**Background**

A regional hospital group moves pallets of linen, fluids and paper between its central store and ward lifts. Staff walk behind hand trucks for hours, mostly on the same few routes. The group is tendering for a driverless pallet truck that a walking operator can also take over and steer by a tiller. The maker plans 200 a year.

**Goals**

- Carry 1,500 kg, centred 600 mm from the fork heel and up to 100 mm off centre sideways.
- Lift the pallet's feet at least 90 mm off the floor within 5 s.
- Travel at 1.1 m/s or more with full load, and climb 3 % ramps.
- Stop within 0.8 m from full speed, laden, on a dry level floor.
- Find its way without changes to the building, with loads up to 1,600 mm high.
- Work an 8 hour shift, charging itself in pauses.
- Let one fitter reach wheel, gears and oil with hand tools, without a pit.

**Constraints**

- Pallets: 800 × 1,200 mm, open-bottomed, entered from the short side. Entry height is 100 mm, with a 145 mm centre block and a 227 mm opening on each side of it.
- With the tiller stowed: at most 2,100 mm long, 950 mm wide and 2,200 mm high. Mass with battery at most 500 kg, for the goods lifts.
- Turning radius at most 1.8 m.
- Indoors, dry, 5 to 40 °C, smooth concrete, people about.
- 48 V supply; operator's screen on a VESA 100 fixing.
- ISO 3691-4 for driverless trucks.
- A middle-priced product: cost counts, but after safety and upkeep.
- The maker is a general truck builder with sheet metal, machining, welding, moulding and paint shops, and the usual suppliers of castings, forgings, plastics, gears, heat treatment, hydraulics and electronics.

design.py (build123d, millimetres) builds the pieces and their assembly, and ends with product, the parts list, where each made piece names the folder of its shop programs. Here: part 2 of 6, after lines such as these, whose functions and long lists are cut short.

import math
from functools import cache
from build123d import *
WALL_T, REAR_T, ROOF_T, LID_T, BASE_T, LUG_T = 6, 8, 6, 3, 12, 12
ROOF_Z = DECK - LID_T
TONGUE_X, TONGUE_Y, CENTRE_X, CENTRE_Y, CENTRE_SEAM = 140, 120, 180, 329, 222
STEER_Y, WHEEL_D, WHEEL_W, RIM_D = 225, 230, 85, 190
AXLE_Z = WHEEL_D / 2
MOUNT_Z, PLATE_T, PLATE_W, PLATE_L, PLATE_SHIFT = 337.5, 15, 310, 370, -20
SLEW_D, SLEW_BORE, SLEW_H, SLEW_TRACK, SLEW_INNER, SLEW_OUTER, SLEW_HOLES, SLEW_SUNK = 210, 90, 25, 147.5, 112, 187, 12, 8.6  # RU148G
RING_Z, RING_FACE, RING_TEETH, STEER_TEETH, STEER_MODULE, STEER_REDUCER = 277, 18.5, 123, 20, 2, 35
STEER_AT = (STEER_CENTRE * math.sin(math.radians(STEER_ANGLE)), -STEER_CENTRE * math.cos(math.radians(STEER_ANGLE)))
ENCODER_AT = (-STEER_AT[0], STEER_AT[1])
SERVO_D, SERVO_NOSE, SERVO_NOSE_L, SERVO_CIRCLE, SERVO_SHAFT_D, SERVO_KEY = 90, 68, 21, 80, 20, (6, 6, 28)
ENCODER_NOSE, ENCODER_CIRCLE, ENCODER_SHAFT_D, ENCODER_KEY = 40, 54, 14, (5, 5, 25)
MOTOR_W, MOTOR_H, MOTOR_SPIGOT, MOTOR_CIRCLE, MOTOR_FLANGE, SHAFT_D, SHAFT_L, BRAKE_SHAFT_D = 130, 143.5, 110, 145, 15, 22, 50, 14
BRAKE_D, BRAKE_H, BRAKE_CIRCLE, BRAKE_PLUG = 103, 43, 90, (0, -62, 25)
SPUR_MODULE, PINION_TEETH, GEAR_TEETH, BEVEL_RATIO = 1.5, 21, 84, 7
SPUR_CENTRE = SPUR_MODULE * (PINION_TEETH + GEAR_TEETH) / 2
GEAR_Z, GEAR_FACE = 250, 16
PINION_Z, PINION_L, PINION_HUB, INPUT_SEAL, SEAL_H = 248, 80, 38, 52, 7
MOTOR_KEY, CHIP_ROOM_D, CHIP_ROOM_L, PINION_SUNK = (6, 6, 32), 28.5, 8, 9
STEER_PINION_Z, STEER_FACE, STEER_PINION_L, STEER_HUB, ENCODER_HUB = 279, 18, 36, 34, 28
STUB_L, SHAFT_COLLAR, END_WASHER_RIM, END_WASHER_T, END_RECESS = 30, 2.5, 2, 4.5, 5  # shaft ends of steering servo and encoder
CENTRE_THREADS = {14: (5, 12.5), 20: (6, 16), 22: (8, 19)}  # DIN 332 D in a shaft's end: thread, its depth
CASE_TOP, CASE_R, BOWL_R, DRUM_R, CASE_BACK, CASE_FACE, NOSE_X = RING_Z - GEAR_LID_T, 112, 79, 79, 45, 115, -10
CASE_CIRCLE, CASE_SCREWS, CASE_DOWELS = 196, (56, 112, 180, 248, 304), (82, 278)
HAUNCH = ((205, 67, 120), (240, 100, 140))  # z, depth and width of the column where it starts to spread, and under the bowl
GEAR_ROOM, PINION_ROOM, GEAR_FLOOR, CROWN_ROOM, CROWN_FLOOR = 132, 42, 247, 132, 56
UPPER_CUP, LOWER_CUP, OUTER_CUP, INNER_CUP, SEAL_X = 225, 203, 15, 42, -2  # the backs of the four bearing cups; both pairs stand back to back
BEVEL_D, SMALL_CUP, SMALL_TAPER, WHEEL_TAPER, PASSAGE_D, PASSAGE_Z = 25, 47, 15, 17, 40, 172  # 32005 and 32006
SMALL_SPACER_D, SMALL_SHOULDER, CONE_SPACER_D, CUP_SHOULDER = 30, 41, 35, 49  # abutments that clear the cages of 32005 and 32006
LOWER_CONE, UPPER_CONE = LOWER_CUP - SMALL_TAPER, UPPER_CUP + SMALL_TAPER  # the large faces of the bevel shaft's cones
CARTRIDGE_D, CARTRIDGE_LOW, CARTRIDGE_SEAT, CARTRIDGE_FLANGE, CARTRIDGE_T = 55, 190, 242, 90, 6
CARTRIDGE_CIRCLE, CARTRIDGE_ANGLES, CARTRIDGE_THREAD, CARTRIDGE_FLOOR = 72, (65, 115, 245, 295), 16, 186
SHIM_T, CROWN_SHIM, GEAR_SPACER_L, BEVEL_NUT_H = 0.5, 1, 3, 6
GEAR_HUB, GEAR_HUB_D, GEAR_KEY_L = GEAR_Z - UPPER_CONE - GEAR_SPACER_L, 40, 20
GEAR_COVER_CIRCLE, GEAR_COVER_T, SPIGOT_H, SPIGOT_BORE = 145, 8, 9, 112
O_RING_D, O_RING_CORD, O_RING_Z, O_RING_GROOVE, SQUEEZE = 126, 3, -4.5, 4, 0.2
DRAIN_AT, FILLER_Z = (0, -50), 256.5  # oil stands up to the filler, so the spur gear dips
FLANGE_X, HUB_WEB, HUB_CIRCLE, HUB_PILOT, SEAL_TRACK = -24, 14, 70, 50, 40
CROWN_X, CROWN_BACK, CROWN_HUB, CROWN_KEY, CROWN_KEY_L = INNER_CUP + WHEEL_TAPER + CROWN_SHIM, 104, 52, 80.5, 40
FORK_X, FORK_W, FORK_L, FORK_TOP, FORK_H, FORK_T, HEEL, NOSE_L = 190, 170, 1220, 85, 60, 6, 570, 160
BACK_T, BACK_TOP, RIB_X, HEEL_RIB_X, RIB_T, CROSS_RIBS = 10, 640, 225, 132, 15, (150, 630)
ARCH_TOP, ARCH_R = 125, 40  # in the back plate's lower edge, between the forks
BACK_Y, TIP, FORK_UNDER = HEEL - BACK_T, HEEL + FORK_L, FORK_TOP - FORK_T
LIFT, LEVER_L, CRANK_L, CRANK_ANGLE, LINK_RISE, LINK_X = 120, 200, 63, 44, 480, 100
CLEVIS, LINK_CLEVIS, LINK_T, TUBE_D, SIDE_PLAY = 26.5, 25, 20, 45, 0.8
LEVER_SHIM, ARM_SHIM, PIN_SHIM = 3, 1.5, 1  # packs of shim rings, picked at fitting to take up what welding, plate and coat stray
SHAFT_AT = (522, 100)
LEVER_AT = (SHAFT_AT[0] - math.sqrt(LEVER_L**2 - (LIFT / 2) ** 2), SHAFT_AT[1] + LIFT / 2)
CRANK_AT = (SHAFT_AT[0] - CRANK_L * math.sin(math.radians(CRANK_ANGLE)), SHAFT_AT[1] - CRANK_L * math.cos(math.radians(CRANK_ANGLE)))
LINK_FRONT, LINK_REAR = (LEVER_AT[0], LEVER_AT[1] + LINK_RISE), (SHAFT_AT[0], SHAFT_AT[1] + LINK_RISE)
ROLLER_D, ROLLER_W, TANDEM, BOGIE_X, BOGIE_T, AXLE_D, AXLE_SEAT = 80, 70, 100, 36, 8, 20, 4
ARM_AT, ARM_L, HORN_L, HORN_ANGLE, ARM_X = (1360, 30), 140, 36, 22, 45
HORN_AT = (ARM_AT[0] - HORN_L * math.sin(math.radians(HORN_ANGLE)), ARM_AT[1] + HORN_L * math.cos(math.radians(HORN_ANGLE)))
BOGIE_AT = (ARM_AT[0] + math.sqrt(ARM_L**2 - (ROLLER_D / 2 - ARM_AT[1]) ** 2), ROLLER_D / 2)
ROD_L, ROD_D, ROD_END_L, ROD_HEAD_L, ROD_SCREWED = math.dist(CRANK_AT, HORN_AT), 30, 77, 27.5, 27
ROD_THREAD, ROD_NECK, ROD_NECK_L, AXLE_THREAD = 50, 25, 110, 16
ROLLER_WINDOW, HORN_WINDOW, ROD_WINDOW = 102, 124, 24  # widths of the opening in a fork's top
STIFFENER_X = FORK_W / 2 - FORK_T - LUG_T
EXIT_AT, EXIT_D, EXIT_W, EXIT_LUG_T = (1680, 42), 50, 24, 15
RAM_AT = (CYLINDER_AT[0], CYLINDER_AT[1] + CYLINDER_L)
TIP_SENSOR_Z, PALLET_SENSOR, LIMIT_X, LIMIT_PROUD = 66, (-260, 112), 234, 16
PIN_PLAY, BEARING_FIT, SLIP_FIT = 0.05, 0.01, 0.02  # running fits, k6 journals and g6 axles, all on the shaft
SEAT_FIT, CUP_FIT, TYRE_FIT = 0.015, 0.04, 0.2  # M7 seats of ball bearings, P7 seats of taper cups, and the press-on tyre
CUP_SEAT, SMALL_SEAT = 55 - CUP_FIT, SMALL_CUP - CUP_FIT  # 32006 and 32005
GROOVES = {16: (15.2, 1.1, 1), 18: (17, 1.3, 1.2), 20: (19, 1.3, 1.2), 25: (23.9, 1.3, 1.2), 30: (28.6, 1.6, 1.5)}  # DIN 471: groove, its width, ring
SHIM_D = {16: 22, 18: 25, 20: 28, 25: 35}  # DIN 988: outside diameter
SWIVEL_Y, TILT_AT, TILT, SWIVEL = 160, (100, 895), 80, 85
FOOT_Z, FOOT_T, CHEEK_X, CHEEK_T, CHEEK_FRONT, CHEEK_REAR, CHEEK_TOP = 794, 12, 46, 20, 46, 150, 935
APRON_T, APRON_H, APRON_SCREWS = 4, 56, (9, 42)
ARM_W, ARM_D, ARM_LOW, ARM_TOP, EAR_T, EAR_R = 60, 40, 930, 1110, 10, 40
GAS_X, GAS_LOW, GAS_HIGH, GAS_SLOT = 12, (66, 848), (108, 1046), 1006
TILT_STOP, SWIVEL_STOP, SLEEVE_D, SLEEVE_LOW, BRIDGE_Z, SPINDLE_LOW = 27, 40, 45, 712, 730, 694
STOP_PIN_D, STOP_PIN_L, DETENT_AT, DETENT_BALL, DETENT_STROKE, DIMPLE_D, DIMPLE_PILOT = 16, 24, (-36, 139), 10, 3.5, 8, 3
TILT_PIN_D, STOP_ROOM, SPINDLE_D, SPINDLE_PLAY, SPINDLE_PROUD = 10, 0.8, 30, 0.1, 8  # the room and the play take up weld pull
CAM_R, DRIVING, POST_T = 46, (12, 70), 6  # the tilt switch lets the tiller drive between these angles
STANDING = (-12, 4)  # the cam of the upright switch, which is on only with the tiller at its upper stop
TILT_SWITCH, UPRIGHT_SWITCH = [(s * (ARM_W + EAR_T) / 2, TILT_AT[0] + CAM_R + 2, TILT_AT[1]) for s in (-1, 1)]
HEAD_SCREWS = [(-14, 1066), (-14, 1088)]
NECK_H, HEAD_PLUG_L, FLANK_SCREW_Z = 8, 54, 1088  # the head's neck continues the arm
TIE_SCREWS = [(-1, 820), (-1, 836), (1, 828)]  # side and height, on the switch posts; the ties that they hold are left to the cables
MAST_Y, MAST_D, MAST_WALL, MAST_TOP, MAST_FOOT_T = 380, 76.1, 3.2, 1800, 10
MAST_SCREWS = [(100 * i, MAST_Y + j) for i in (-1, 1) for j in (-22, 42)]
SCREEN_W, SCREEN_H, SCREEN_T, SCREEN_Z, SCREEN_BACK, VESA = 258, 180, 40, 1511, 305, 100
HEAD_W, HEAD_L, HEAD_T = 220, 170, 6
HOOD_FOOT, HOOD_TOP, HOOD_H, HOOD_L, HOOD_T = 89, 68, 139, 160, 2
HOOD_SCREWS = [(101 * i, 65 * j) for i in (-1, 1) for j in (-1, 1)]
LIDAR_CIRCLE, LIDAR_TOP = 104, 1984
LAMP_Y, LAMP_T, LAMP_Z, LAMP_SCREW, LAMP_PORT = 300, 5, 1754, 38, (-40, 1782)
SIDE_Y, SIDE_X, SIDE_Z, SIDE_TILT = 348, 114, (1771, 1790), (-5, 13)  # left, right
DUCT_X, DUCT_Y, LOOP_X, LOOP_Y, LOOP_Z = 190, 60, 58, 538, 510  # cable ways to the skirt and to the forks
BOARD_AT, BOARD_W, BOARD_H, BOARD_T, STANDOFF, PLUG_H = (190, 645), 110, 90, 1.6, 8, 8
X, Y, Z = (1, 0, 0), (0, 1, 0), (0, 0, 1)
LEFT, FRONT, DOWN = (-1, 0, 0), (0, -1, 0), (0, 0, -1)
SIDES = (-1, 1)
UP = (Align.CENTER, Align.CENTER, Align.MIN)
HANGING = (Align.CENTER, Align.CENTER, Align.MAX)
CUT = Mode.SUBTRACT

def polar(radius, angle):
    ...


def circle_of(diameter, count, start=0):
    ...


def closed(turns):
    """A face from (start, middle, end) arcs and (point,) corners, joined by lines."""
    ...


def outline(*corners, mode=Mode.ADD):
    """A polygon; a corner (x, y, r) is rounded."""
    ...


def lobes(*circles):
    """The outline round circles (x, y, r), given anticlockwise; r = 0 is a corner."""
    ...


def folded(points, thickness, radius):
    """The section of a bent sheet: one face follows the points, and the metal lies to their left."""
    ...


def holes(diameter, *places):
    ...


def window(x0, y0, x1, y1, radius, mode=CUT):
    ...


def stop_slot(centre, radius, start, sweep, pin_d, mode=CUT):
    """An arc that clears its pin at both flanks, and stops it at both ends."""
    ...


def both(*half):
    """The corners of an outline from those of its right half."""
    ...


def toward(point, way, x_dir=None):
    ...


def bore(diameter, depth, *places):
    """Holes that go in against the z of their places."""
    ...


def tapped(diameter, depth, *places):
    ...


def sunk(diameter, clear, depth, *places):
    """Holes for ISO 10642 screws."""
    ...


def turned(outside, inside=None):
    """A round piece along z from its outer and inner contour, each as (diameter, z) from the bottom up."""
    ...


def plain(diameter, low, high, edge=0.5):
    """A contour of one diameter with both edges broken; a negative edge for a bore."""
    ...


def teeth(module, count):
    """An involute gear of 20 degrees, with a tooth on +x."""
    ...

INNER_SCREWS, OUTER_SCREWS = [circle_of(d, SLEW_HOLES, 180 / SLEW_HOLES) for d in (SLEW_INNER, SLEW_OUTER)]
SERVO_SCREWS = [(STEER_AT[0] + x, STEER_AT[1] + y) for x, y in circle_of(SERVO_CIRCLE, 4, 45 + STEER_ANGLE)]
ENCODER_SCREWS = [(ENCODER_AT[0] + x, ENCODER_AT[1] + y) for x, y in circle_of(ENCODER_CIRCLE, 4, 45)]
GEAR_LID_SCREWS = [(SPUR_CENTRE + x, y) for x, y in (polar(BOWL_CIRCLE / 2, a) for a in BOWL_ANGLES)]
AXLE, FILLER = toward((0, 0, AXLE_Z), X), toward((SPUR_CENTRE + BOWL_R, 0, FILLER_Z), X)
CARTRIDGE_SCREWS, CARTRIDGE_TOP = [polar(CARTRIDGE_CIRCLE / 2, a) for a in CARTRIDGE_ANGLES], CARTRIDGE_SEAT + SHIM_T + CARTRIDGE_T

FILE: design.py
def housing_casting(stock=0):
    """Every part of it is round or oval about an axis in the parting plane y = 0; stock lies on the three machined faces."""
    top, face, nose = CASE_TOP + stock, CASE_FACE + stock, NOSE_X - stock
    with BuildPart() as casting:
        add(turned([(50, 237), (2 * CASE_R - 40, 251), (2 * CASE_R, 256), (2 * CASE_R, top)], [(0, 233), (0, top)]))  # flange
        with BuildSketch(Plane.XZ):
            with Locations((SPUR_CENTRE, 0)):
                outline((0, 233), (BOWL_R, 236, 12), (BOWL_R, top), (0, top))
        revolve(axis=Axis((SPUR_CENTRE, 0, 0), Z))  # bowl for the spur gear
        for z, deep, wide in HAUNCH:
            with BuildSketch(Plane.XY.offset(z)):
                with Locations((CASE_BACK + 0.5 + deep / 2, 0)):
                    Ellipse(deep / 2, wide / 2)
        haunch = loft()  # takes the wheel's moment into the bowl's wall
        extrude(haunch.faces().sort_by(Axis.Z)[0], amount=50)  # column
        with Locations(AXLE):
            add(turned([(80, nose), (88, CASE_BACK - 13), (100, CASE_BACK - 7), (2 * DRUM_R - 8, CASE_BACK - 0.5), (2 * DRUM_R, CASE_BACK + 4), (2 * DRUM_R, face)]))
        fillet(casting.edges().filter_by(GeomType.BSPLINE), 2)
    return casting.part


def make_gear_housing():
    with BuildPart() as housing:
        add(housing_casting())
        with Locations(AXLE):  # seal 40 x 62, two 32006, room for the crown wheel
            add(turned([(63, NOSE_X), (62, NOSE_X + 0.5), (62, SEAL_X), (CUP_SEAT, SEAL_X), (CUP_SEAT, OUTER_CUP), (CUP_SHOULDER, OUTER_CUP),
                        (CUP_SHOULDER, INNER_CUP), (CUP_SEAT, INNER_CUP), (CUP_SEAT, CROWN_FLOOR),
                        (CROWN_ROOM, CROWN_FLOOR), (CROWN_ROOM, CASE_FACE - 1), (CROWN_ROOM + 2, CASE_FACE)]), mode=CUT)
        tapped(6, 12, *[AXLE * Pos(x, y, CASE_FACE) for x, y in circle_of(GEAR_COVER_CIRCLE, 6)])
        bore(GEAR_ROOM, CASE_TOP - GEAR_FLOOR, (SPUR_CENTRE, 0, CASE_TOP))
        bore(PINION_ROOM, CASE_TOP - GEAR_FLOOR, (0, 0, CASE_TOP))
        bore(CARTRIDGE_FLANGE + 1, CASE_TOP - CARTRIDGE_SEAT, (SPUR_CENTRE, 0, CASE_TOP))
        bore(CARTRIDGE_D, CASE_TOP - CARTRIDGE_FLOOR, (SPUR_CENTRE, 0, CASE_TOP))  # H7
        with Locations((SPUR_CENTRE, 0, CARTRIDGE_SEAT)):
            Cone(CARTRIDGE_D / 2, CARTRIDGE_D / 2 + 0.5, 0.5, align=HANGING, mode=CUT)
        tapped(6, CARTRIDGE_THREAD, *[(SPUR_CENTRE + x, y, CARTRIDGE_SEAT) for x, y in CARTRIDGE_SCREWS])
        bore(PASSAGE_D, CASE_TOP - PASSAGE_Z, (SPUR_CENTRE, 0, CASE_TOP))
        bore(10, BOWL_R - GEAR_ROOM / 2 + 1, FILLER)  # M10 x 1
        tapped(6, 12, *[(x, y, CASE_TOP) for x, y in GEAR_LID_SCREWS])
        bore(10, 22, *[(*polar(CASE_CIRCLE / 2, a), CASE_TOP) for a in CASE_SCREWS + CASE_DOWELS])
    return housing.part


def make_bearing_cartridge():
    """Carries the bevel shaft's two cups on one shoulder, so that the preload is set on the bench and stays when the pinion is shimmed."""
    body, flange, lead = CARTRIDGE_D - SLIP_FIT, CARTRIDGE_TOP - CARTRIDGE_T, SMALL_CUP + 1
    with BuildPart() as cartridge:
        add(turned([*plain(body, CARTRIDGE_LOW, flange, 1)[:2], (body, flange), *plain(CARTRIDGE_FLANGE, flange, CARTRIDGE_TOP)],
                   [*plain(SMALL_SEAT, CARTRIDGE_LOW, LOWER_CUP, -0.5)[:2], (SMALL_SEAT, LOWER_CUP), (SMALL_SHOULDER, LOWER_CUP), (SMALL_SHOULDER, UPPER_CUP),
                    (SMALL_SEAT, UPPER_CUP), (SMALL_SEAT, UPPER_CONE - 2), (lead, UPPER_CONE), (lead, CARTRIDGE_TOP)]))
        sunk(6, 6.6, CARTRIDGE_T, *[(x, y, CARTRIDGE_TOP) for x, y in CARTRIDGE_SCREWS])
    return cartridge.part


def make_bevel_shim():
    """Picked at fitting; it sets the bevel pinion's mounting distance."""
    with BuildPart() as shim:
        with BuildSketch():
            Circle(CARTRIDGE_FLANGE / 2)
            holes(CARTRIDGE_D + 1, (0, 0))
            holes(6.6, *CARTRIDGE_SCREWS)
        extrude(amount=SHIM_T)
    return shim.part


def make_gear_cover():
    with BuildPart() as cover:
        spigot, root = CROWN_ROOM - 0.1, CROWN_ROOM - 2 * O_RING_CORD * (1 - SQUEEZE)
        low, high = O_RING_Z - O_RING_GROOVE / 2, O_RING_Z + O_RING_GROOVE / 2
        add(turned([(spigot - 1, -SPIGOT_H), (spigot, 0.5 - SPIGOT_H), (spigot, low), (root, low), (root, high), (spigot, high), (spigot, 0),
                    *plain(2 * DRUM_R + 6, 0, GEAR_COVER_T)], [(SPIGOT_BORE, -SPIGOT_H), (SPIGOT_BORE, 0), (0, 0), (0, GEAR_COVER_T)]))
        sunk(6, 6.6, GEAR_COVER_T, *[(x, y, GEAR_COVER_T) for x, y in circle_of(GEAR_COVER_CIRCLE, 6)])
        bore(10, GEAR_COVER_T, (*DRAIN_AT, GEAR_COVER_T))  # M10 x 1
    return cover.part


KEYWAY_DEPTH = {5: 2.3, 6: 2.8}  # DIN 6885, in the hub
PINION_FLOOR = MOUNT_Z - SHAFT_L - PINION_Z - 0.5


def keyway(shaft, wide, low, high):
    with Locations((0, 0, low)):
        Box(shaft / 2 + KEYWAY_DEPTH[wide], wide, high - low, align=(Align.MIN, Align.CENTER, Align.MIN), mode=CUT)


def make_motor_pinion():
    """It sits on the motor's own key, and an end screw, sealed under its head, draws it against the shaft's shoulder; the lip seal runs on its hub."""
    tip, seat = SPUR_MODULE * (PINION_TEETH + 2), PINION_FLOOR + CHIP_ROOM_L
    with BuildPart() as pinion:
        with BuildSketch():
            teeth(SPUR_MODULE, PINION_TEETH)
        extrude(amount=20)
        add(turned([(25, 20), (25, 34), (tip, 34), (PINION_HUB, 40), *plain(PINION_HUB, 0, PINION_L, 1)[2:]]))  # the lip clears the teeth, and the cone leads it on
        add(turned([(15, 0), (15, PINION_SUNK), (9, PINION_SUNK), (9, PINION_FLOOR), (CHIP_ROOM_D, PINION_FLOOR), (CHIP_ROOM_D, seat), (SHAFT_D, seat),
                    *plain(SHAFT_D, 0, PINION_L, -0.5)[2:]]), mode=CUT)
        keyway(SHAFT_D, MOTOR_KEY[0], seat, PINION_L)
    return pinion.part


def make_spur_gear():
    with BuildPart() as gear:
        with BuildSketch():
            teeth(SPUR_MODULE, GEAR_TEETH)
        extrude(amount=GEAR_FACE)
        add(turned([*plain(GEAR_HUB_D, -GEAR_HUB, 0)[:2], (GEAR_HUB_D, -1), (GEAR_HUB_D + 2, 0)]))
        add(turned(plain(BEVEL_D, -GEAR_HUB, GEAR_FACE, -0.5)), mode=CUT)
        with Locations((0, 0, -GEAR_HUB)):
            Box(BEVEL_D + 2 * 3.3, 8, GEAR_HUB + GEAR_FACE, align=UP, mode=CUT)  # two DIN 6885 keyways
    return gear.part


def ring_pinion(shaft, hub, key_w):
    """Keyed, and clamped between the shaft's collar and an end washer, which lies sunk to clear the gear lid."""
    recess = shaft + 2 * END_WASHER_RIM + 0.5
    with BuildPart() as pinion:
        with BuildSketch():
            teeth(STEER_MODULE, STEER_TEETH)
        extrude(amount=STEER_FACE)
        add(turned([(hub + 0.6, STEER_FACE), (hub, STEER_FACE + 0.3), *plain(hub, 0, STEER_PINION_L)[2:]]))
        add(turned([*plain(recess, 0, END_RECESS, -0.5)[:2], (recess, END_RECESS), (shaft, END_RECESS), *plain(shaft, 0, STEER_PINION_L, -0.5)[2:]]), mode=CUT)
        keyway(shaft, key_w, 0, STEER_PINION_L)
    return pinion.part


def make_steering_pinion():
    return ring_pinion(SERVO_SHAFT_D, STEER_HUB, SERVO_KEY[0])


def make_encoder_pinion():
    return ring_pinion(ENCODER_SHAFT_D, ENCODER_HUB, ENCODER_KEY[0])


def end_washer(shaft):
    """Countersunk for an ISO 10642 screw in the shaft's centre thread."""
    screw = CENTRE_THREADS[shaft][0]
    clear, head = 1.1 * screw, 2.24 * screw
    return turned([(shaft + 2 * END_WASHER_RIM, 0), *plain(shaft + 2 * END_WASHER_RIM, 0, END_WASHER_T)[2:]],
                  [(clear, 0), (clear, END_WASHER_T - (head - clear) / 2), (head, END_WASHER_T)])


def make_steering_washer():
    return end_washer(SERVO_SHAFT_D)


def make_encoder_washer():
    return end_washer(ENCODER_SHAFT_D)


def spacer(outer, shaft, length):
    return turned(plain(outer, 0, length, 0.3), plain(shaft + 0.2, 0, length, -0.3))


def make_bearing_spacer():
    """Faced at fitting to the length that gives the bevel shaft's bearings 0.03 of preload with the nut drawn tight."""
    return spacer(SMALL_SPACER_D, BEVEL_D, UPPER_CUP - LOWER_CUP)


def make_gear_spacer():
    return turned([(32, 0), (32, GEAR_SPACER_L)], [(BEVEL_D + 0.2, 0), (BEVEL_D + 0.2, GEAR_SPACER_L)])


def make_cone_spacer():
    """Faced at fitting to the length that gives the wheel's bearings their preload, so that the nut can be drawn tight."""
    return spacer(CONE_SPACER_D, 30, INNER_CUP - OUTER_CUP)


CROWN_KEYS = [toward((s * 11, 0, CROWN_KEY), (s, 0, 0), Z) for s in SIDES]


def make_wheel_shaft():
    with BuildPart() as shaft:
        pilot, back, end = FLANGE_X - 10, FLANGE_X + 12, CROWN_BACK + 9
        add(turned([*plain(HUB_PILOT - PIN_PLAY, pilot, 0, 1)[:2], (HUB_PILOT - PIN_PLAY, FLANGE_X), *plain(92, FLANGE_X, back), (SEAL_TRACK, back),
                    (SEAL_TRACK, SEAL_X - 1), (SEAL_TRACK - 2, SEAL_X), (30 + BEARING_FIT, SEAL_X),
                    (30 + BEARING_FIT, CROWN_BACK - 3), (27.6, CROWN_BACK - 3), (27.6, CROWN_BACK), (30, CROWN_BACK), (30, end - 1.2),
                    (27.6, end)]))  # M30 x 1.5 at the end
        bore(10, 12, *[(x, y, back) for x, y in circle_of(HUB_CIRCLE, 6)])
        with Locations(*CROWN_KEYS):
            add(key(8, 7, CROWN_KEY_L), mode=CUT)  # DIN 6885 keyways
    return shaft.part


def make_wheel_hub():
    with BuildPart() as hub:
        w, web = WHEEL_W / 2, FLANGE_X - HUB_WEB
        add(turned(plain(RIM_D + TYRE_FIT, -w, w, 1), [(112, -w), (110, -w + 1), (110, web), *plain(HUB_PILOT, web, FLANGE_X, -1), (166, FLANGE_X), (166, w - 1),
            (168, w)]))
        bore(11, HUB_WEB, *[(x, y, FLANGE_X) for x, y in circle_of(HUB_CIRCLE, 6)])
    return hub.part


# Fork frame: one weldment

NOSE_Y, NOSE_HALF, NOSE_R, NOSE_T, NOSE_ROOT, RIM_H, RIM_ROOT_H, RIM_TAPER = TIP - NOSE_L, 52, 36, 4, 14, 26, 34, 50


def make_fork():
    low = FORK_TOP - FORK_H
    with BuildPart() as fork:
        with BuildSketch(Plane.XZ.offset(-NOSE_Y)):
            folded(both((FORK_W / 2, low), (FORK_W / 2, FORK_TOP)), FORK_T, 8)
        extrude(amount=NOSE_Y - BACK_Y)
        with BuildSketch(Plane.YZ):
            outline((ARM_AT[0] - 17, 0), (ARM_AT[0] + 17, 0), (ARM_AT[0] + 17, ARM_AT[1] + 16, 14), (ARM_AT[0] - 17, ARM_AT[1] + 16, 14))  # clears the arm's pin
            outline((NOSE_Y - 90, low), (NOSE_Y, low), (NOSE_Y, FORK_UNDER - RIM_ROOT_H))
        extrude(amount=FORK_W, both=True, mode=CUT)
        with BuildSketch(Plane.XY.offset(FORK_UNDER)):
            rod, horn, rollers, y = ROD_WINDOW / 2, HORN_WINDOW / 2, ROLLER_WINDOW / 2, ARM_AT[0]
            outline(*both((rod, y - 240, 10), (rod, y - 50, 10), (horn, y - 50, 14), (horn, y + 40, 14), (rollers, y + 60, 14),
                          (rollers, BOGIE_AT[0] + 100, 14)))  # over the push rod, the arm's horns with their pin, and the rollers
        extrude(amount=FORK_T, mode=CUT)
    return fork.part


def make_fork_nose():
    with BuildPart() as nose:
        with BuildSketch():
            outline(*both((FORK_W / 2, 0), (FORK_W / 2, NOSE_ROOT, NOSE_R + 2), (NOSE_HALF + 2, NOSE_L, NOSE_R + 2)))
        extrude(amount=FORK_T)
    return nose.part


def make_nose_rim():
    """Carries both webs of the fork on to its tip."""
    side = FORK_W / 2 - FORK_T + NOSE_T
    with BuildPart() as rim:
        with BuildSketch():
            folded(both((side, 0), (side, NOSE_ROOT), (NOSE_HALF, NOSE_L - 2)), NOSE_T, NOSE_R - NOSE_T)
        extrude(amount=-RIM_ROOT_H)
        with BuildSketch(Plane.YZ):
            outline((NOSE_ROOT + 6, -RIM_ROOT_H), (NOSE_L, -RIM_ROOT_H), (NOSE_L, -RIM_H), (RIM_TAPER, -RIM_H))  # clears the exit roller's screw
        extrude(amount=FORK_W, both=True, mode=CUT)
        bore(12, NOSE_T, toward((0, NOSE_L - 2, TIP_SENSOR_Z - FORK_UNDER), Y))  # M12 x 1
    return rim.part


def make_fork_stiffener():
    y, low = ARM_AT[0], FORK_TOP - FORK_H
    with BuildPart() as plate:
        with BuildSketch():
            outline((y - 420, low + 5), (y + 170, low + 5), (y + 170, FORK_UNDER - 10), (y - 420, FORK_UNDER - 10))
            lobes((*ARM_AT, 20), (y + 70, low + 6, 0), (y, low + 30, 0), (y - 70, low + 6, 0))
            holes(20, ARM_AT)
        extrude(amount=LUG_T)
    return plate.part


def make_exit_lug():
    with BuildPart() as lug:
        with BuildSketch():
            lobes((*EXIT_AT, 14), (EXIT_AT[0] + 24, FORK_UNDER, 0), (EXIT_AT[0] - 24, FORK_UNDER, 0))
            holes(10, EXIT_AT)
        extrude(amount=EXIT_LUG_T)
    return lug.part


def make_exit_roller():
    return turned(plain(EXIT_D, 0, EXIT_W, 2), plain(12.2, 0, EXIT_W, -0.5))


def make_back_plate():
    with BuildPart() as plate:
        with BuildSketch():
            outline(*both((FORK_X + FORK_W / 2, FORK_TOP), (FORK_X + FORK_W / 2, BACK_TOP, 25)))
            window(FORK_W / 2 - FORK_X, 0, FORK_X - FORK_W / 2, ARCH_TOP, ARCH_R)  # keeps the plate's flexing away from the ends of the forks' seams
            holes(12, PALLET_SENSOR)  # M12 x 1
        extrude(amount=BACK_T)
    return plate.part


def make_fork_rib():
    with BuildPart() as rib:
        with BuildSketch():
            y, z = SHAFT_AT
            outline((y - 34, 30, 25), (BACK_Y + 140, 30, 30), (BACK_Y + 260, FORK_UNDER - 18), (BACK_Y + 260, FORK_UNDER), (BACK_Y, FORK_UNDER), (BACK_Y, BACK_TOP),
                    (y - 22, BACK_TOP), (y - 22, z + 45, 20), (y - 34, z + 25, 20))
            holes(25, SHAFT_AT)
            holes(24, LINK_REAR)  # the reamer's way to the links' lugs
        extrude(amount=RIB_T)
    return rib.part


def make_heel_rib():
    """Ties the inner side of a fork to the back plate, behind the torsion tube."""
    with BuildPart() as rib:
        with BuildSketch():
            y, z = SHAFT_AT
            outline((y + 4, 30, 20), (BACK_Y + 140, 30, 30), (BACK_Y + 260, FORK_UNDER - 18), (BACK_Y + 260, FORK_UNDER), (BACK_Y, FORK_UNDER), (BACK_Y, CROSS_RIBS[0]),
                    (y + 4, CROSS_RIBS[0]))
            holes(TUBE_D + 4, SHAFT_AT)
        extrude(amount=RIB_T)
    return rib.part


def make_cross_rib():
    """The lower one lies close over the torsion tube, where it keeps the push rods from spreading the forks."""
    with BuildPart() as rib:
        with BuildSketch():
            outline(*both((RIB_X, SHAFT_AT[0] - 22), (RIB_X, BACK_Y)))
            holes(20, (LOOP_X, LOOP_Y))  # cable way
        extrude(amount=BACK_T)
    return rib.part


def make_lifting_nose():
    with BuildPart() as plate:
        with BuildSketch():
            y, z, low, front = *RAM_AT, CROSS_RIBS[0] + BACK_T, SHAFT_AT[0] - 22
            outline((y - 26, z - 26, 24), (y + 32, z - 26, 20), (front, z - 120, 40), (front, low), (BACK_Y, low), (BACK_Y, CROSS_RIBS[1]), (front, CROSS_RIBS[1]),
                    (y - 26, z + 20, 24))
            holes(20, RAM_AT)
        extrude(amount=LUG_T)
    return plate.part


def make_link_lug():
    with BuildPart() as lug:
        with BuildSketch():
            lobes((*LINK_REAR, 22), (BACK_Y, LINK_REAR[1] - 36, 0), (BACK_Y, LINK_REAR[1] + 30, 0))
            holes(20, LINK_REAR)
        extrude(amount=LUG_T)
    return lug.part


# Lift linkage

TUBE_HALF, SLEEVE_HALF = RIB_X - LEVER_SHIM - 2, STIFFENER_X - ARM_SHIM - 2


def make_lever_cheek():
    with BuildPart() as cheek:
        with BuildSketch():
            lobes((*LEVER_AT, 24), (*CRANK_AT, 23), (*SHAFT_AT, 34))
            holes(20, LEVER_AT, CRANK_AT)
            holes(TUBE_D + 0.2, SHAFT_AT)
        extrude(amount=LUG_T)
    return cheek.part


def make_torsion_tube():
    end, seat = TUBE_HALF, TUBE_HALF - 24
    return turned(plain(TUBE_D, -end, end, 1), [(30, -end), (28, -end + 1), (28, -seat), (27, -seat), (27, seat), (28, seat), (28, end - 1), (30, end)])


def make_upper_link():
    with BuildPart() as link:
        with BuildSketch():
            lobes((0, 0, 24), (LEVER_L, 0, 24))
            holes(23, (0, 0), (LEVER_L, 0))
        extrude(amount=LINK_T)
    return link.part


def make_push_rod():
    """Thick where it would buckle; its neck passes under the fork's top."""
    long, thread = ROD_L - ROD_END_L + ROD_SCREWED - ROD_HEAD_L, ROD_THREAD
    neck = long - ROD_NECK_L
    return turned([(17.6, 0), (20, 1.2), (20, thread), (17.6, thread), (17.6, thread + 4), (ROD_NECK - 2, thread + 4), (ROD_D, thread + 14), (ROD_D, neck - 15),
                   (ROD_NECK, neck), (ROD_NECK, long - 0.5), (ROD_NECK - 1, long)])  # M20 x 1.5


def make_rod_head():
    wide = 2 * ARM_X - 1
    with BuildPart() as head:
        with Locations((ROD_NECK / 2 - 20, 0, 0)):
            Box(40, ROD_NECK, wide)
        Cylinder(10, wide, mode=CUT)
    return head.part


def make_arm_plate():
    with BuildPart() as plate:
        with BuildSketch():
            lobes((*ARM_AT, 20.5), (*BOGIE_AT, 20), (*HORN_AT, 14))
            holes(30.2, ARM_AT)
            holes(16, BOGIE_AT)
            holes(18, HORN_AT)
        extrude(amount=LUG_T)
    return plate.part


def make_arm_sleeve():
    return turned(plain(30, -SLEEVE_HALF, SLEEVE_HALF), plain(23, -SLEEVE_HALF, SLEEVE_HALF, -1))

def make_bogie_plate():
    with BuildPart() as plate:
        with BuildSketch():
            SlotCenterToCenter(TANDEM, 38)
            holes(18, (0, 0))
        extrude(amount=BOGIE_T)
        bore(AXLE_D, AXLE_SEAT, *[toward((s * TANDEM / 2, 0, 0), DOWN) for s in SIDES])  # H7: the axles bear here, and the screws only keep them in
        sunk(6, 6.6, BOGIE_T, *[(s * TANDEM / 2, 0, BOGIE_T) for s in SIDES])
    return plate.part


def make_roller_axle():
    half = BOGIE_X + AXLE_SEAT
    with BuildPart() as axle:
        add(turned(plain(AXLE_D - SLIP_FIT, -half, half)))
        tapped(6, AXLE_THREAD, toward((0, 0, half), Z), toward((0, 0, -half), DOWN))
    return axle.part


def pin(nominal, grip):
    """A ground pin with a DIN 471 groove at each side of its grip."""
    d, (root, wide, _) = nominal - PIN_PLAY, GROOVES[nominal]
    half = [(d, grip / 2), (root, grip / 2), (root, grip / 2 + wide), (d, grip / 2 + wide), (d, grip / 2 + wide + 1.5), (d - 1.6, grip / 2 + wide + 2.3)]
    return turned([(a, -z) for a, z in half[::-1]] + half)


CLEVIS_GRIP, LINK_GRIP, BOGIE_GRIP = [gap + 2 * (LUG_T + PIN_SHIM) + SIDE_PLAY for gap in (CLEVIS, LINK_CLEVIS, 2 * ARM_X)]
ARM_GRIP, SHAFT_GRIP = 2 * (STIFFENER_X + LUG_T + ARM_SHIM) + SIDE_PLAY, 2 * (RIB_X + RIB_T + LEVER_SHIM) + SIDE_PLAY


def make_clevis_pin():
    return pin(20, CLEVIS_GRIP)


def make_link_pin():
    return pin(20, LINK_GRIP)


def make_arm_pin():
    return pin(20, ARM_GRIP)


def make_bogie_pin():
    return pin(16, BOGIE_GRIP)


def make_rod_pin():
    """Between push rod and roller arm; thicker than the bogie's, which has to pass between the rollers."""
    return pin(18, BOGIE_GRIP)


def make_lever_shaft():
    return pin(25, SHAFT_GRIP)


# Tiller

TILT_STOP_AT = tuple(a + b for a, b in zip(TILT_AT, polar(TILT_STOP, -20)))
HUB_HALF = CHEEK_X - 2


def make_tiller_foot():
    with BuildPart() as foot:
        with BuildSketch():
            outline(*both((CHEEK_X, CHEEK_FRONT), (CHEEK_X, SWIVEL_Y + 58, 40)))
            holes(SPINDLE_D + 0.1, (0, SWIVEL_Y))
            holes(STOP_PIN_D + 0.2, (0, SWIVEL_Y + SWIVEL_STOP))
        extrude(amount=FOOT_T)
        with Locations(toward((*DETENT_AT, 0), DOWN)):
            CounterSinkHole(DIMPLE_PILOT / 2, DIMPLE_D / 2, FOOT_T / 2, counter_sink_angle=90)  # the detent's ball holds the tiller straight ahead
    return foot.part


def make_swivel_stop():
    return turned(plain(STOP_PIN_D, 0, STOP_PIN_L, 1))


def make_switch_post():
    """Carries the tilt switch, or turned round the upright switch"""
    x, _, z = TILT_SWITCH
    with BuildPart() as post:
        with BuildSketch():
            outline((x - 10.5, FOOT_Z + FOOT_T), (x + 14, FOOT_Z + FOOT_T), (x + 14, z + 13, 6), (x - 10.5, z + 13, 6))
            holes(12, (x, z))  # M12 x 1
            holes(4, *[(x, high) for _, high in TIE_SCREWS])
        extrude(amount=POST_T)
    return post.part


def make_tiller_spindle():
    """Hollow for the cables of tiller head, belly button and tilt switch; it passes the foot at its full diameter, and stands proud for a fillet weld."""
    d, (root, wide, _), groove = SPINDLE_D - SPINDLE_PLAY, GROOVES[SPINDLE_D], SLEEVE_LOW - 2.2 - SPINDLE_LOW
    long = FOOT_Z + FOOT_T + SPINDLE_PROUD - SPINDLE_LOW
    return turned([(d - 2, 0), (d, 1), (d, groove - wide), (root, groove - wide), (root, groove), (d, groove), (d, long - 1), (d - 2, long)], plain(14, 0, long, -1))


def make_tiller_cheek():
    with BuildPart() as cheek:
        with BuildSketch():
            outline((CHEEK_FRONT, FOOT_Z), (CHEEK_REAR, FOOT_Z), (CHEEK_REAR, CHEEK_TOP, 35), (CHEEK_FRONT, CHEEK_TOP, 22))
            holes(20, TILT_AT)
            holes(TILT_PIN_D, TILT_STOP_AT)
            holes(13, GAS_LOW)  # way in for the gas spring's screw
        extrude(amount=CHEEK_T)
        tapped(6, 10, *[toward((CHEEK_FRONT, FOOT_Z + z, CHEEK_T / 2), LEFT) for z in APRON_SCREWS])
        bore(8, CHEEK_TOP - TILT_AT[1], toward((TILT_AT[0], CHEEK_TOP, CHEEK_T / 2), Y))  # set screws
        bore(5, CHEEK_REAR - TILT_STOP_AT[0], toward((CHEEK_REAR, TILT_STOP_AT[1], CHEEK_T / 2), X))
    return cheek.part


def make_tiller_apron():
    with BuildPart() as apron:
        with BuildSketch():
            outline(*both((CHEEK_X + CHEEK_T + 1, 0, 4), (CHEEK_X + CHEEK_T + 1, APRON_H, 4)))
            holes(6.6, *[(s * (CHEEK_X + CHEEK_T / 2), z) for s in SIDES for z in APRON_SCREWS])
        extrude(amount=APRON_T)
    return apron.part


def make_spring_lug():
    with BuildPart() as lug:
        with BuildSketch():
            lobes((*GAS_LOW, 9), (GAS_LOW[0] - 14, FOOT_Z + FOOT_T, 0), (GAS_LOW[0] + 24, FOOT_Z + FOOT_T, 0))
            holes(5, GAS_LOW)
        extrude(amount=10)
    return lug.part


def cam_ear(first, last):
    """Its cam stands before its switch between these angles of tilt."""
    y, z = TILT_AT
    with BuildPart() as ear:
        with BuildSketch():
            lobes((y, z, EAR_R), (y + ARM_D / 2 - 5, ARM_LOW + 45, 0), (y - ARM_D / 2 + 5, ARM_LOW + 45, 0))
            rim = lambda r, angle: Vector(y, z) + Vector(*polar(r, -angle))
            add(closed([(rim(EAR_R - 2, last + 6),), tuple(rim(CAM_R, a) for a in (last, (first + last) / 2, first)), (rim(EAR_R - 2, first - 6),)]))  # cam
            holes(30.2, TILT_AT)
            stop_slot(TILT_AT, TILT_STOP, -20 - TILT, TILT, TILT_PIN_D)
        extrude(amount=EAR_T)
    return ear.part


def make_tiller_ear():
    return cam_ear(*DRIVING)


def make_upright_ear():
    return cam_ear(*STANDING)


def make_tiller_hub():
    return turned(plain(30, -HUB_HALF, HUB_HALF), plain(23, -HUB_HALF, HUB_HALF, -1))


def make_tiller_pin():
    return turned(plain(20 - PIN_PLAY, -CHEEK_X - CHEEK_T, CHEEK_X + CHEEK_T, 1))


def make_tiller_arm():
    with BuildPart() as arm:
        with BuildSketch():
            RectangleRounded(ARM_W, ARM_D, 5)
            RectangleRounded(ARM_W - 6, ARM_D - 6, 2, mode=CUT)
        extrude(amount=ARM_TOP - NECK_H - ARM_LOW)
        with BuildSketch(Plane.XZ.offset(ARM_D / 2 - 4)):
            with Locations((GAS_X, 0)):
                SlotCenterToCenter(2 * (GAS_SLOT - ARM_LOW), 20, rotation=90)
        extrude(amount=5, mode=CUT)
        bore(6, ARM_W, toward((ARM_W / 2, GAS_HIGH[0] - TILT_AT[0], GAS_HIGH[1] - ARM_LOW), X))
        bore(6.6, 4, *[toward((x, ARM_D / 2, z - ARM_LOW), Y) for x, z in HEAD_SCREWS], toward((ARM_W / 2, 0, FLANK_SCREW_Z - ARM_LOW), X))
    return arm.part


# Mast and sensor head

MAST_LOW, HEAD_Z = ROOF_Z + MAST_FOOT_T, MAST_TOP + HEAD_T


def make_mast():
    with BuildPart() as mast:
        with BuildSketch():
            Circle(MAST_D / 2)
            Circle(MAST_D / 2 - MAST_WALL, mode=CUT)
        extrude(amount=MAST_TOP - MAST_LOW)
        bore(22, 12, toward((0, -MAST_D / 2, SCREEN_Z - MAST_LOW), FRONT), toward((0, -MAST_D / 2, LAMP_Z - MAST_LOW), FRONT))  # cable ways
    return mast.part


def make_mast_foot():
    with BuildPart() as foot:
        with BuildSketch():
            outline(*both((118, CENTRE_Y + 2, 8), (118, MAST_Y + 62, 8)))
            holes(56, (0, MAST_Y))
            holes(11, *MAST_SCREWS)
        extrude(amount=MAST_FOOT_T)
    return foot.part


def make_screen_plate():
    with BuildPart() as plate:
        with BuildSketch():
            outline(*both((78, -117, 6), (108, -75, 6), (108, 66, 8)))
            holes(4.5, *[(i * VESA / 2, j * VESA / 2) for i in SIDES for j in SIDES])  # VESA 100
            holes(30, (0, 0))
        extrude(amount=3)
    return plate.part


def make_screen_saddle():
    with BuildPart() as saddle:
        with BuildSketch():
            outline(*both((30, SCREEN_BACK + 3 - MAST_Y), (30, -28)))
            Circle(MAST_D / 2 + 0.05, mode=CUT)
        extrude(amount=6)
    return saddle.part


def make_head_plate():
    with BuildPart() as plate:
        with BuildSketch():
            RectangleRounded(HEAD_W, HEAD_L, 6)
            holes(50, (0, 0))
            holes(5, *HOOD_SCREWS)
            holes(5.5, *circle_of(LIDAR_CIRCLE, 4, 45))
        extrude(amount=HEAD_T)
    return plate.part


def make_hood():
    with BuildPart() as hood:
        with BuildSketch(Plane.XZ):
            folded(both((HEAD_W / 2, HOOD_T), (HOOD_FOOT, HOOD_T), (HOOD_TOP, HOOD_H)), HOOD_T, 2)
        extrude(amount=HOOD_L / 2, both=True)
        bore(94, HOOD_T, (0, 0, HOOD_H))
        bore(5.5, HOOD_T, *[(x, y, HOOD_T) for x, y in HOOD_SCREWS])
    return hood.part


def make_hood_face():
    with BuildPart() as face:
        with BuildSketch():
            outline(*both((HOOD_FOOT, 1), (HOOD_TOP, HOOD_H, 4)))
            with Locations((0, 75)):
                with GridLocations(30, 0, 4, 1):
                    SlotOverall(42, 9, rotation=90, mode=CUT)
        extrude(amount=HOOD_T)
    return face.part


def make_lamp_plate():
    with BuildPart() as plate:
        with BuildSketch():
            outline(*both((59, LAMP_Z - 11, 3), (59, MAST_TOP)))
            holes(5, *[(s * LAMP_SCREW, LAMP_Z) for s in SIDES])
            holes(14, LAMP_PORT, (0, LAMP_Z))
        extrude(amount=LAMP_T)
    return plate.part


def make_side_arm():
    with BuildPart() as arm:
        with BuildSketch():
            outline((52, MAST_TOP - 46, 4), (SIDE_X + 11, MAST_TOP - 39, 8), (SIDE_X + 11, MAST_TOP, 8), (52, MAST_TOP))
            holes(6.6, *[(SIDE_X, z) for z in SIDE_Z])
        extrude(amount=2, both=True)
    return arm.part


# Standard parts

HEADS = {3: (5.5, 2.5), 4: (7, 3), 5: (8.5, 4), 6: (10, 5), 8: (13, 6), 10: (16, 8), 12: (18, 10)}  # ISO 4762: head, key
BUTTONS = {3: (5.7, 1.65, 2), 4: (7.6, 2.2, 2.5), 5: (9.5, 2.75, 3), 6: (10.5, 3.3, 4)}  # ISO 7380: head, height, key


def keyed(contour, key, depth):
    with BuildPart() as screw:
        add(turned(contour))
        with BuildSketch(Plane.XY.offset(contour[-1][1])):
            RegularPolygon(key / 2, 6, major_radius=False)
        extrude(amount=-depth, mode=CUT)
    return screw.part


def shank(d, length):
    return [(0.85 * d, -length), (d, 0.075 * d - length)]


@cache
def cap_screw(d, length):
    head, key = HEADS[d]
    return keyed([*shank(d, length), (d, 0), (head, 0), (head, 0.9 * d), (head - 0.2 * d, d)], key, 0.55 * d)


@cache
def button_screw(d, length):
    head, high, key = BUTTONS[d]
    return keyed([*shank(d, length), (d, 0), (head, 0), (head, 0.15 * high), (0.88 * head, 0.45 * high), (0.68 * head, 0.78 * high), (1.2 * key, high)], key, 0.6 * high)


@cache
def flat_screw(d, length):
    return keyed([*shank(d, length), (d, -0.62 * d), (2.24 * d, 0)], 0.63 * d, 0.4 * d)


@cache
def set_screw(d, length):
    return keyed([*shank(d, length), (d, 0)], d / 2, d / 2)


@cache
def shoulder_screw(d, length, thread, tip):
    return keyed([*shank(thread, tip), (thread, 0), (d - PIN_PLAY, 0), (d - PIN_PLAY, length), (1.6 * d, length), (1.6 * d, length + 0.7 * d)], d / 2, 0.4 * d)


@cache
def nut(d, flats, high):
    with BuildPart() as piece:
        with BuildSketch():
            RegularPolygon(flats / 2, 6, major_radius=False)
            Circle(d / 2, mode=CUT)
        extrude(amount=high)
        add(turned(plain(1.16 * flats, 0, high, min(0.05 * flats, 0.2 * high))), mode=Mode.INTERSECT)
    return piece.part


@cache
def dowel(d, length):
    return turned(plain(d, 0, length, 0.08 * d))


@cache
def ring(outer, inner, high):
    return turned([(outer, 0), (outer, high)], [(inner, 0), (inner, high)])


def shim_pack(nominal, thick):
    """Drawn as one ring"""
    return ring(SHIM_D[nominal], nominal, thick)


@cache
def flanged_bush(inner, outer, length, flange):
    wall = (outer - inner) / 2
    return turned([(outer - 0.5, wall - length), (outer, wall - length + 0.6), (outer, 0), (flange, 0), (flange, wall)], [(inner, wall - length), (inner, wall)])


@cache
def circlip(nominal):
    root, _, thick = GROOVES[nominal]
    with BuildPart() as clip:
        with BuildSketch():
            with Locations((0, 0.5)):
                Circle(root / 2 + 2.2)
            with Locations((-3.8, -root / 2 - 1), (3.8, -root / 2 - 1)):
                Circle(2.4)
                Circle(0.9, mode=CUT)
            Circle(root / 2, mode=CUT)
            Rectangle(3, root, align=(Align.CENTER, Align.MAX), mode=CUT)
        extrude(amount=thick)
    return clip.part


@cache
def grommet(hole, wall):
    """Its flange lies on the plate, and its lip catches behind it."""
    return turned([(hole - 2, -wall - 3), (hole + 1.4, -wall), (hole, -wall), (hole, 0), (hole + 6, 0), (hole + 5, 2)],
                  [(hole - 4, -wall - 3), (hole - 4, 1), (hole - 2, 2)])


def make_port_plug():
    """A domed head, and a lip that catches behind the plate."""
    return turned([(12, -LAMP_T - 3), (15.4, -LAMP_T), (14, -LAMP_T), (14, 0), (21, 0), (21, 2), (17, 4), (8, 5)], [(10, -LAMP_T - 3), (10, 1), (0, 1), (0, 5)])


@cache
def key(wide, high, length):
    with BuildPart() as piece:
        with BuildSketch():
            SlotOverall(length, wide)
        extrude(amount=high)
    return piece.part


def make_wing_screw():
    with BuildPart() as screw:
        add(turned([*shank(6, 10), (6, 0), (13, 0), (11, 8)]))
        with BuildSketch(Plane.XZ):
            lobes((11, 11.5, 5.5), (3, 7, 0), (4, 2, 0))
            lobes((-11, 11.5, 5.5), (-4, 2, 0), (-3, 7, 0))
        extrude(amount=1.4, both=True)
    return screw.part


def make_eye_bolt():
    with BuildPart() as bolt:
        add(turned([*shank(12, 20.5), (12, 0), (30, 0), (30, 4.5), (10, 10)]))
        with Locations(toward((0, 0, 29), X)):
            Torus(21.5, 5.5)
    return bolt.part


def make_standoff():
    with BuildPart() as standoff:
        with BuildSketch():
            RegularPolygon(2.75, 6, major_radius=False)
        extrude(amount=STANDOFF)
        Cylinder(1.5, 6, align=HANGING)
        bore(3, 6, (0, 0, STANDOFF))
    return standoff.part


def make_cup():
    return turned([(55, 0), (55, 13)], [(44.2, 0), (51.6, 13)])


def make_cone():
    """The inner ring of a 32006; its rollers are drawn as one ridge"""
    return turned([(38, 0), (38, 2), (45.2, 2), (51.5, 13.1), (51.5, 15), (42, 15), (42, WHEEL_TAPER)], [(30, 0), (30, WHEEL_TAPER)])


def make_small_cup():
    return turned([(SMALL_CUP, 0), (SMALL_CUP, 11.5)], [(37.4, 0), (43.6, 11.5)])


def make_small_cone():
    """The inner ring of a 32005; its rollers are drawn as one ridge"""
    return turned([(32, 0), (32, 2), (38.3, 2), (43.5, 11.6), (43.5, 13), (36, 13), (36, SMALL_TAPER)], [(BEVEL_D, 0), (BEVEL_D, SMALL_TAPER)])


def make_o_ring():
    with BuildPart() as seal:
        Torus((O_RING_D + O_RING_CORD) / 2, O_RING_CORD / 2)
    return seal.part


def make_clinch_nut():
    return turned([(6.4, -0.9), (6.4, 0), (8.7, 0), (8.7, 2)], [(5, -0.9), (5, 2)])


def make_detent_body():
    with BuildPart() as body:
        add(turned(plain(16, -24, 0, 1.3), [(0, -24), (0, -15), (10.1, -15), (10.1, -0.6), (9.9, -0.6), (9.9, 0)]))
        with Locations((0, 0, -24)):
            Box(16, 2.5, 3, align=UP, mode=CUT)
    return body.part


def make_detent_ball():
    with BuildPart() as ball:
        with Locations((0, 0, DETENT_STROKE - DETENT_BALL / 2)):
            Sphere(DETENT_BALL / 2)
    return ball.part


def lip_seal(shaft, outer):
    """Its lip is toward the oil, at the top."""
    return turned([(outer - 1, 0), (outer, 0.7), (outer, SEAL_H)], [(shaft + 3, 0), (shaft + 3, 2), (shaft, 4.5), (shaft, 5.5), (shaft + 3, SEAL_H)])


def make_breather():
    with BuildPart() as breather:
        add(turned([*shank(10, 8), (10, 0), (10, 5), (13, 5), (13, 11), (10, 13)]))
        add(nut(10, 14, 5))
        bore(4, 16, (0, 0, 8))
        bore(3, 14, toward((7, 0, 7.5), X))
    return breather.part


def make_rod_end():
    with BuildPart() as body:
        with Locations(toward((0, 0, 0), X)):
            Cylinder(23, 18)
        with Locations((0, 0, 19)):
            Cylinder(12.4, ROD_END_L - 19, align=UP)
        with BuildSketch(Plane.XY.offset(ROD_END_L)):
            RegularPolygon(15, 6, major_radius=False)
        extrude(amount=-10)
        bore(20, 33, (0, 0, ROD_END_L))
        Sphere(17.5, mode=CUT)
    return body.part


def make_rod_end_ball():
    with BuildPart() as ball:
        Sphere(17.47)
        Box(25, 40, 40, mode=Mode.INTERSECT)
        with Locations(toward((0, 0, 0), X)):
            Cylinder(10, 30, mode=CUT)
    return ball.part


# Bought units of the drive and the lift


def make_slewing_outer_ring():
    with BuildPart() as piece:
        track, middle = SLEW_TRACK + 0.5, SLEW_H / 2
        add(turned(plain(SLEW_D, 0, SLEW_H, 1), [(track, 0), (track, middle - 7), (track + 14, middle), (track, middle + 7), (track, SLEW_H)]))
        screws = [toward((x, y, 0), DOWN) for x, y in OUTER_SCREWS]
        bore(9, SLEW_H, *screws)
        bore(14, SLEW_SUNK, *screws)
    return piece.part


def make_slewing_inner_ring():
    with BuildPart() as piece:
        track, middle = SLEW_TRACK, SLEW_H / 2
        add(turned([(track, 0), (track, middle - 7), (track + 14, middle), (track, middle + 7), (track, SLEW_H)], plain(SLEW_BORE, 0, SLEW_H, -1)))
        screws = [(x, y, SLEW_H) for x, y in INNER_SCREWS]
        bore(9, SLEW_H, *screws)
        bore(14, SLEW_SUNK, *screws)
    return piece.part


def make_traction_motor():
    with BuildPart() as motor:
        with BuildSketch():
            RectangleRounded(MOTOR_W, MOTOR_W, 8)
        extrude(amount=MOTOR_H)
        with BuildSketch(Plane.XY.offset(MOTOR_FLANGE)):
            with Locations(*circle_of(MOTOR_CIRCLE + 30, 4, 45)):
                Circle(25)
        extrude(amount=MOTOR_H, mode=CUT)
        Cylinder(MOTOR_SPIGOT / 2 - 0.03, 4, align=HANGING)
        with Locations((0, -MOTOR_W / 2 - 11, 100)):
            Box(44, 22, 50)  # power and encoder sockets
        bore(9, MOTOR_FLANGE, *[(x, y, MOTOR_FLANGE) for x, y in circle_of(MOTOR_CIRCLE, 4, 45)])
        bore(5, 12, *[(x, y, MOTOR_H) for x, y in circle_of(BRAKE_CIRCLE, 3, 90)])
        bore(25.1, MOTOR_H + 4, (0, 0, MOTOR_H))
        bore(71, 100.4, (0, 0, 120.2))
    return motor.part


def shaft_end(d, key_size, z):
    """The DIN 6885 key and the centre thread that a unit is sold with; its shaft ends downward at z."""
    wide, high, long = key_size
    with Locations(toward((d / 2 + KEYWAY_DEPTH[wide] - 0.3 - high, 0, z + 1 + long / 2), X, Z)):
        add(key(*key_size))
    bore(*CENTRE_THREADS[d], toward((0, 0, z), DOWN))


def make_traction_rotor():
    shaft, shoulder = SHAFT_D - SLIP_FIT, PINION_Z + PINION_L - MOUNT_Z
    with BuildPart() as rotor:
        add(turned([*plain(shaft, -SHAFT_L, 0)[:2], (shaft, shoulder), (25, shoulder), (25, 20), (70, 20), (70, 120), (25, 120), (25, MOTOR_H),
                    (BRAKE_SHAFT_D, MOTOR_H), (BRAKE_SHAFT_D, MOTOR_H + 24)]))
        shaft_end(SHAFT_D, MOTOR_KEY, -SHAFT_L)
        with Locations((BRAKE_SHAFT_D / 2, 0, MOTOR_H + 12)):
            Box(4, 5, 24)  # key for the brake's hub
    return rotor.part


def make_brake():
    with BuildPart() as brake:
        with Locations((0, 0, 7.2)):
            add(turned(plain(BRAKE_D, 0, BRAKE_H - 7.2, 1), [(32, 0), (32, BRAKE_H - 7.2)]))
        with Locations(*circle_of(BRAKE_CIRCLE, 3, 90)):
            Cylinder(4.5, 8, align=UP)
        with Locations(BRAKE_PLUG):
            Box(40, 18, 22, align=(Align.CENTER, Align.MIN, Align.CENTER))  # sockets of coil and release switch
        bore(5.3, BRAKE_H, *[(x, y, BRAKE_H) for x, y in circle_of(BRAKE_CIRCLE, 3, 90)])
    return brake.part


def make_brake_disc():
    with BuildPart() as disc:
        add(turned([(77, 0.1), (77, 7.1), (30, 7.1), (30, 20)], [(BRAKE_SHAFT_D, 0.1), (BRAKE_SHAFT_D, 20)]))
        with Locations((BRAKE_SHAFT_D / 2, 0, 10)):
            Box(4.6, 5, 22, mode=CUT)
    return disc.part


STUB_END = STEER_PINION_Z + STEER_PINION_L - STUB_L - MOUNT_Z
SERVO_HOLES = [toward((x - STEER_AT[0], y - STEER_AT[1], 0), DOWN) for x, y in SERVO_SCREWS]
ENCODER_HOLES = [toward((x - ENCODER_AT[0], y - ENCODER_AT[1], 0), DOWN) for x, y in ENCODER_SCREWS]
SERVO_PLUG = 178


def make_steering_servo():
    """The reducer's outer bearing lies in its nose, close over the pinion."""
    with BuildPart() as servo:
        add(turned([*plain(SERVO_NOSE - 0.06, -SERVO_NOSE_L, 0, 1)[:2], (SERVO_NOSE - 0.06, 0), (SERVO_D, 0), (SERVO_D, 78), (56, 82)]))  # planetary reducer
        with BuildSketch(Plane.XY.offset(80)):
            RectangleRounded(60, 60, 7)
        extrude(amount=20)
        with BuildSketch(Plane.XY.offset(100)):
            RectangleRounded(58, 58, 12)
        extrude(amount=97)
        with Locations((-36, 0, SERVO_PLUG)):
            Box(14, 26, 22)  # sockets
        bore(6, 12, *SERVO_HOLES)
        bore(SERVO_SHAFT_D + 2 * SHAFT_COLLAR + 0.1, SERVO_NOSE_L + 4, (0, 0, 4))
        bore(SERVO_SHAFT_D + 10.2, 10.2, (0, 0, 14.1))
    return servo.part


def make_steering_encoder():
    with BuildPart() as encoder:
        with BuildSketch():
            RectangleRounded(60, 60, 7)
        extrude(amount=16)
        Cylinder(ENCODER_NOSE / 2 - 0.03, PLATE_T, align=HANGING)
        add(turned([(56, 16), (56, 50), (52, 52), (14, 52), (14, 62)]))
        bore(5, 12, *ENCODER_HOLES)
        bore(ENCODER_SHAFT_D + 2 * SHAFT_COLLAR + 0.1, PLATE_T + 4, (0, 0, 4))
        bore(ENCODER_SHAFT_D + 10.2, 10.2, (0, 0, 14.1))
    return encoder.part


def keyed_shaft(d, key_size):
    stub, collar, shoulder = d - SLIP_FIT, d + 2 * SHAFT_COLLAR, STUB_END + STUB_L
    with BuildPart() as shaft:
        add(turned([*plain(stub, STUB_END, 0)[:2], (stub, shoulder), (collar, shoulder), (collar, 4), (d + 10, 4), (d + 10, 14)]))
        shaft_end(d, key_size, STUB_END)
    return shaft.part


def make_servo_shaft():
    return keyed_shaft(SERVO_SHAFT_D, SERVO_KEY)


def make_encoder_shaft():
    return keyed_shaft(ENCODER_SHAFT_D, ENCODER_KEY)


GEAR_TOP = GEAR_Z + GEAR_FACE
GEAR_KEYS = [toward((s * (BEVEL_D / 2 - 4), 0, (GEAR_Z - GEAR_HUB + GEAR_TOP) / 2), (s, 0, 0), Z) for s in SIDES]


def make_bevel_pinion():
    """Sold with its crown wheel as a lapped set; the teeth are drawn as cones"""
    journal, end = BEVEL_D + BEARING_FIT, GEAR_TOP + BEVEL_NUT_H + 2
    with BuildPart() as pinion:
        add(turned([(16, AXLE_Z + 43), (23, AXLE_Z + 63), (24, AXLE_Z + 64), (32, LOWER_CONE - 4), (32, LOWER_CONE), (journal, LOWER_CONE), (journal, GEAR_TOP - 1),
                    (20, GEAR_TOP - 1), (20, end - 0.8), (18.4, end)]))  # M20 x 1 at the top
        with Locations(*GEAR_KEYS):
            add(key(8, 7, GEAR_KEY_L), mode=CUT)
    return pinion.part


def make_crown_wheel():
    with BuildPart() as wheel:
        add(turned([(42, CROWN_X), (CROWN_HUB, CROWN_X + 2), (CROWN_HUB, SPUR_CENTRE + 8.3), (86, SPUR_CENTRE + 8.3), (126, SPUR_CENTRE + 11.8), (126, CROWN_BACK)],
                   plain(30, CROWN_X, CROWN_BACK, -0.5)))
        with Locations((0, 0, CROWN_X)):
            Box(2 * 18.3, 8, CROWN_BACK - CROWN_X, align=UP, mode=CUT)  # two DIN 6885 keyways
    return wheel.part


def make_drive_tyre():
    with BuildPart() as tyre:
        add(turned([(WHEEL_D, -WHEEL_W / 2), (WHEEL_D, WHEEL_W / 2)], [(RIM_D, -WHEEL_W / 2), (RIM_D, WHEEL_W / 2)]))
        fillet(tyre.edges().filter_by(GeomType.CIRCLE).group_by(SortBy.RADIUS)[-1], 6)
    return tyre.part
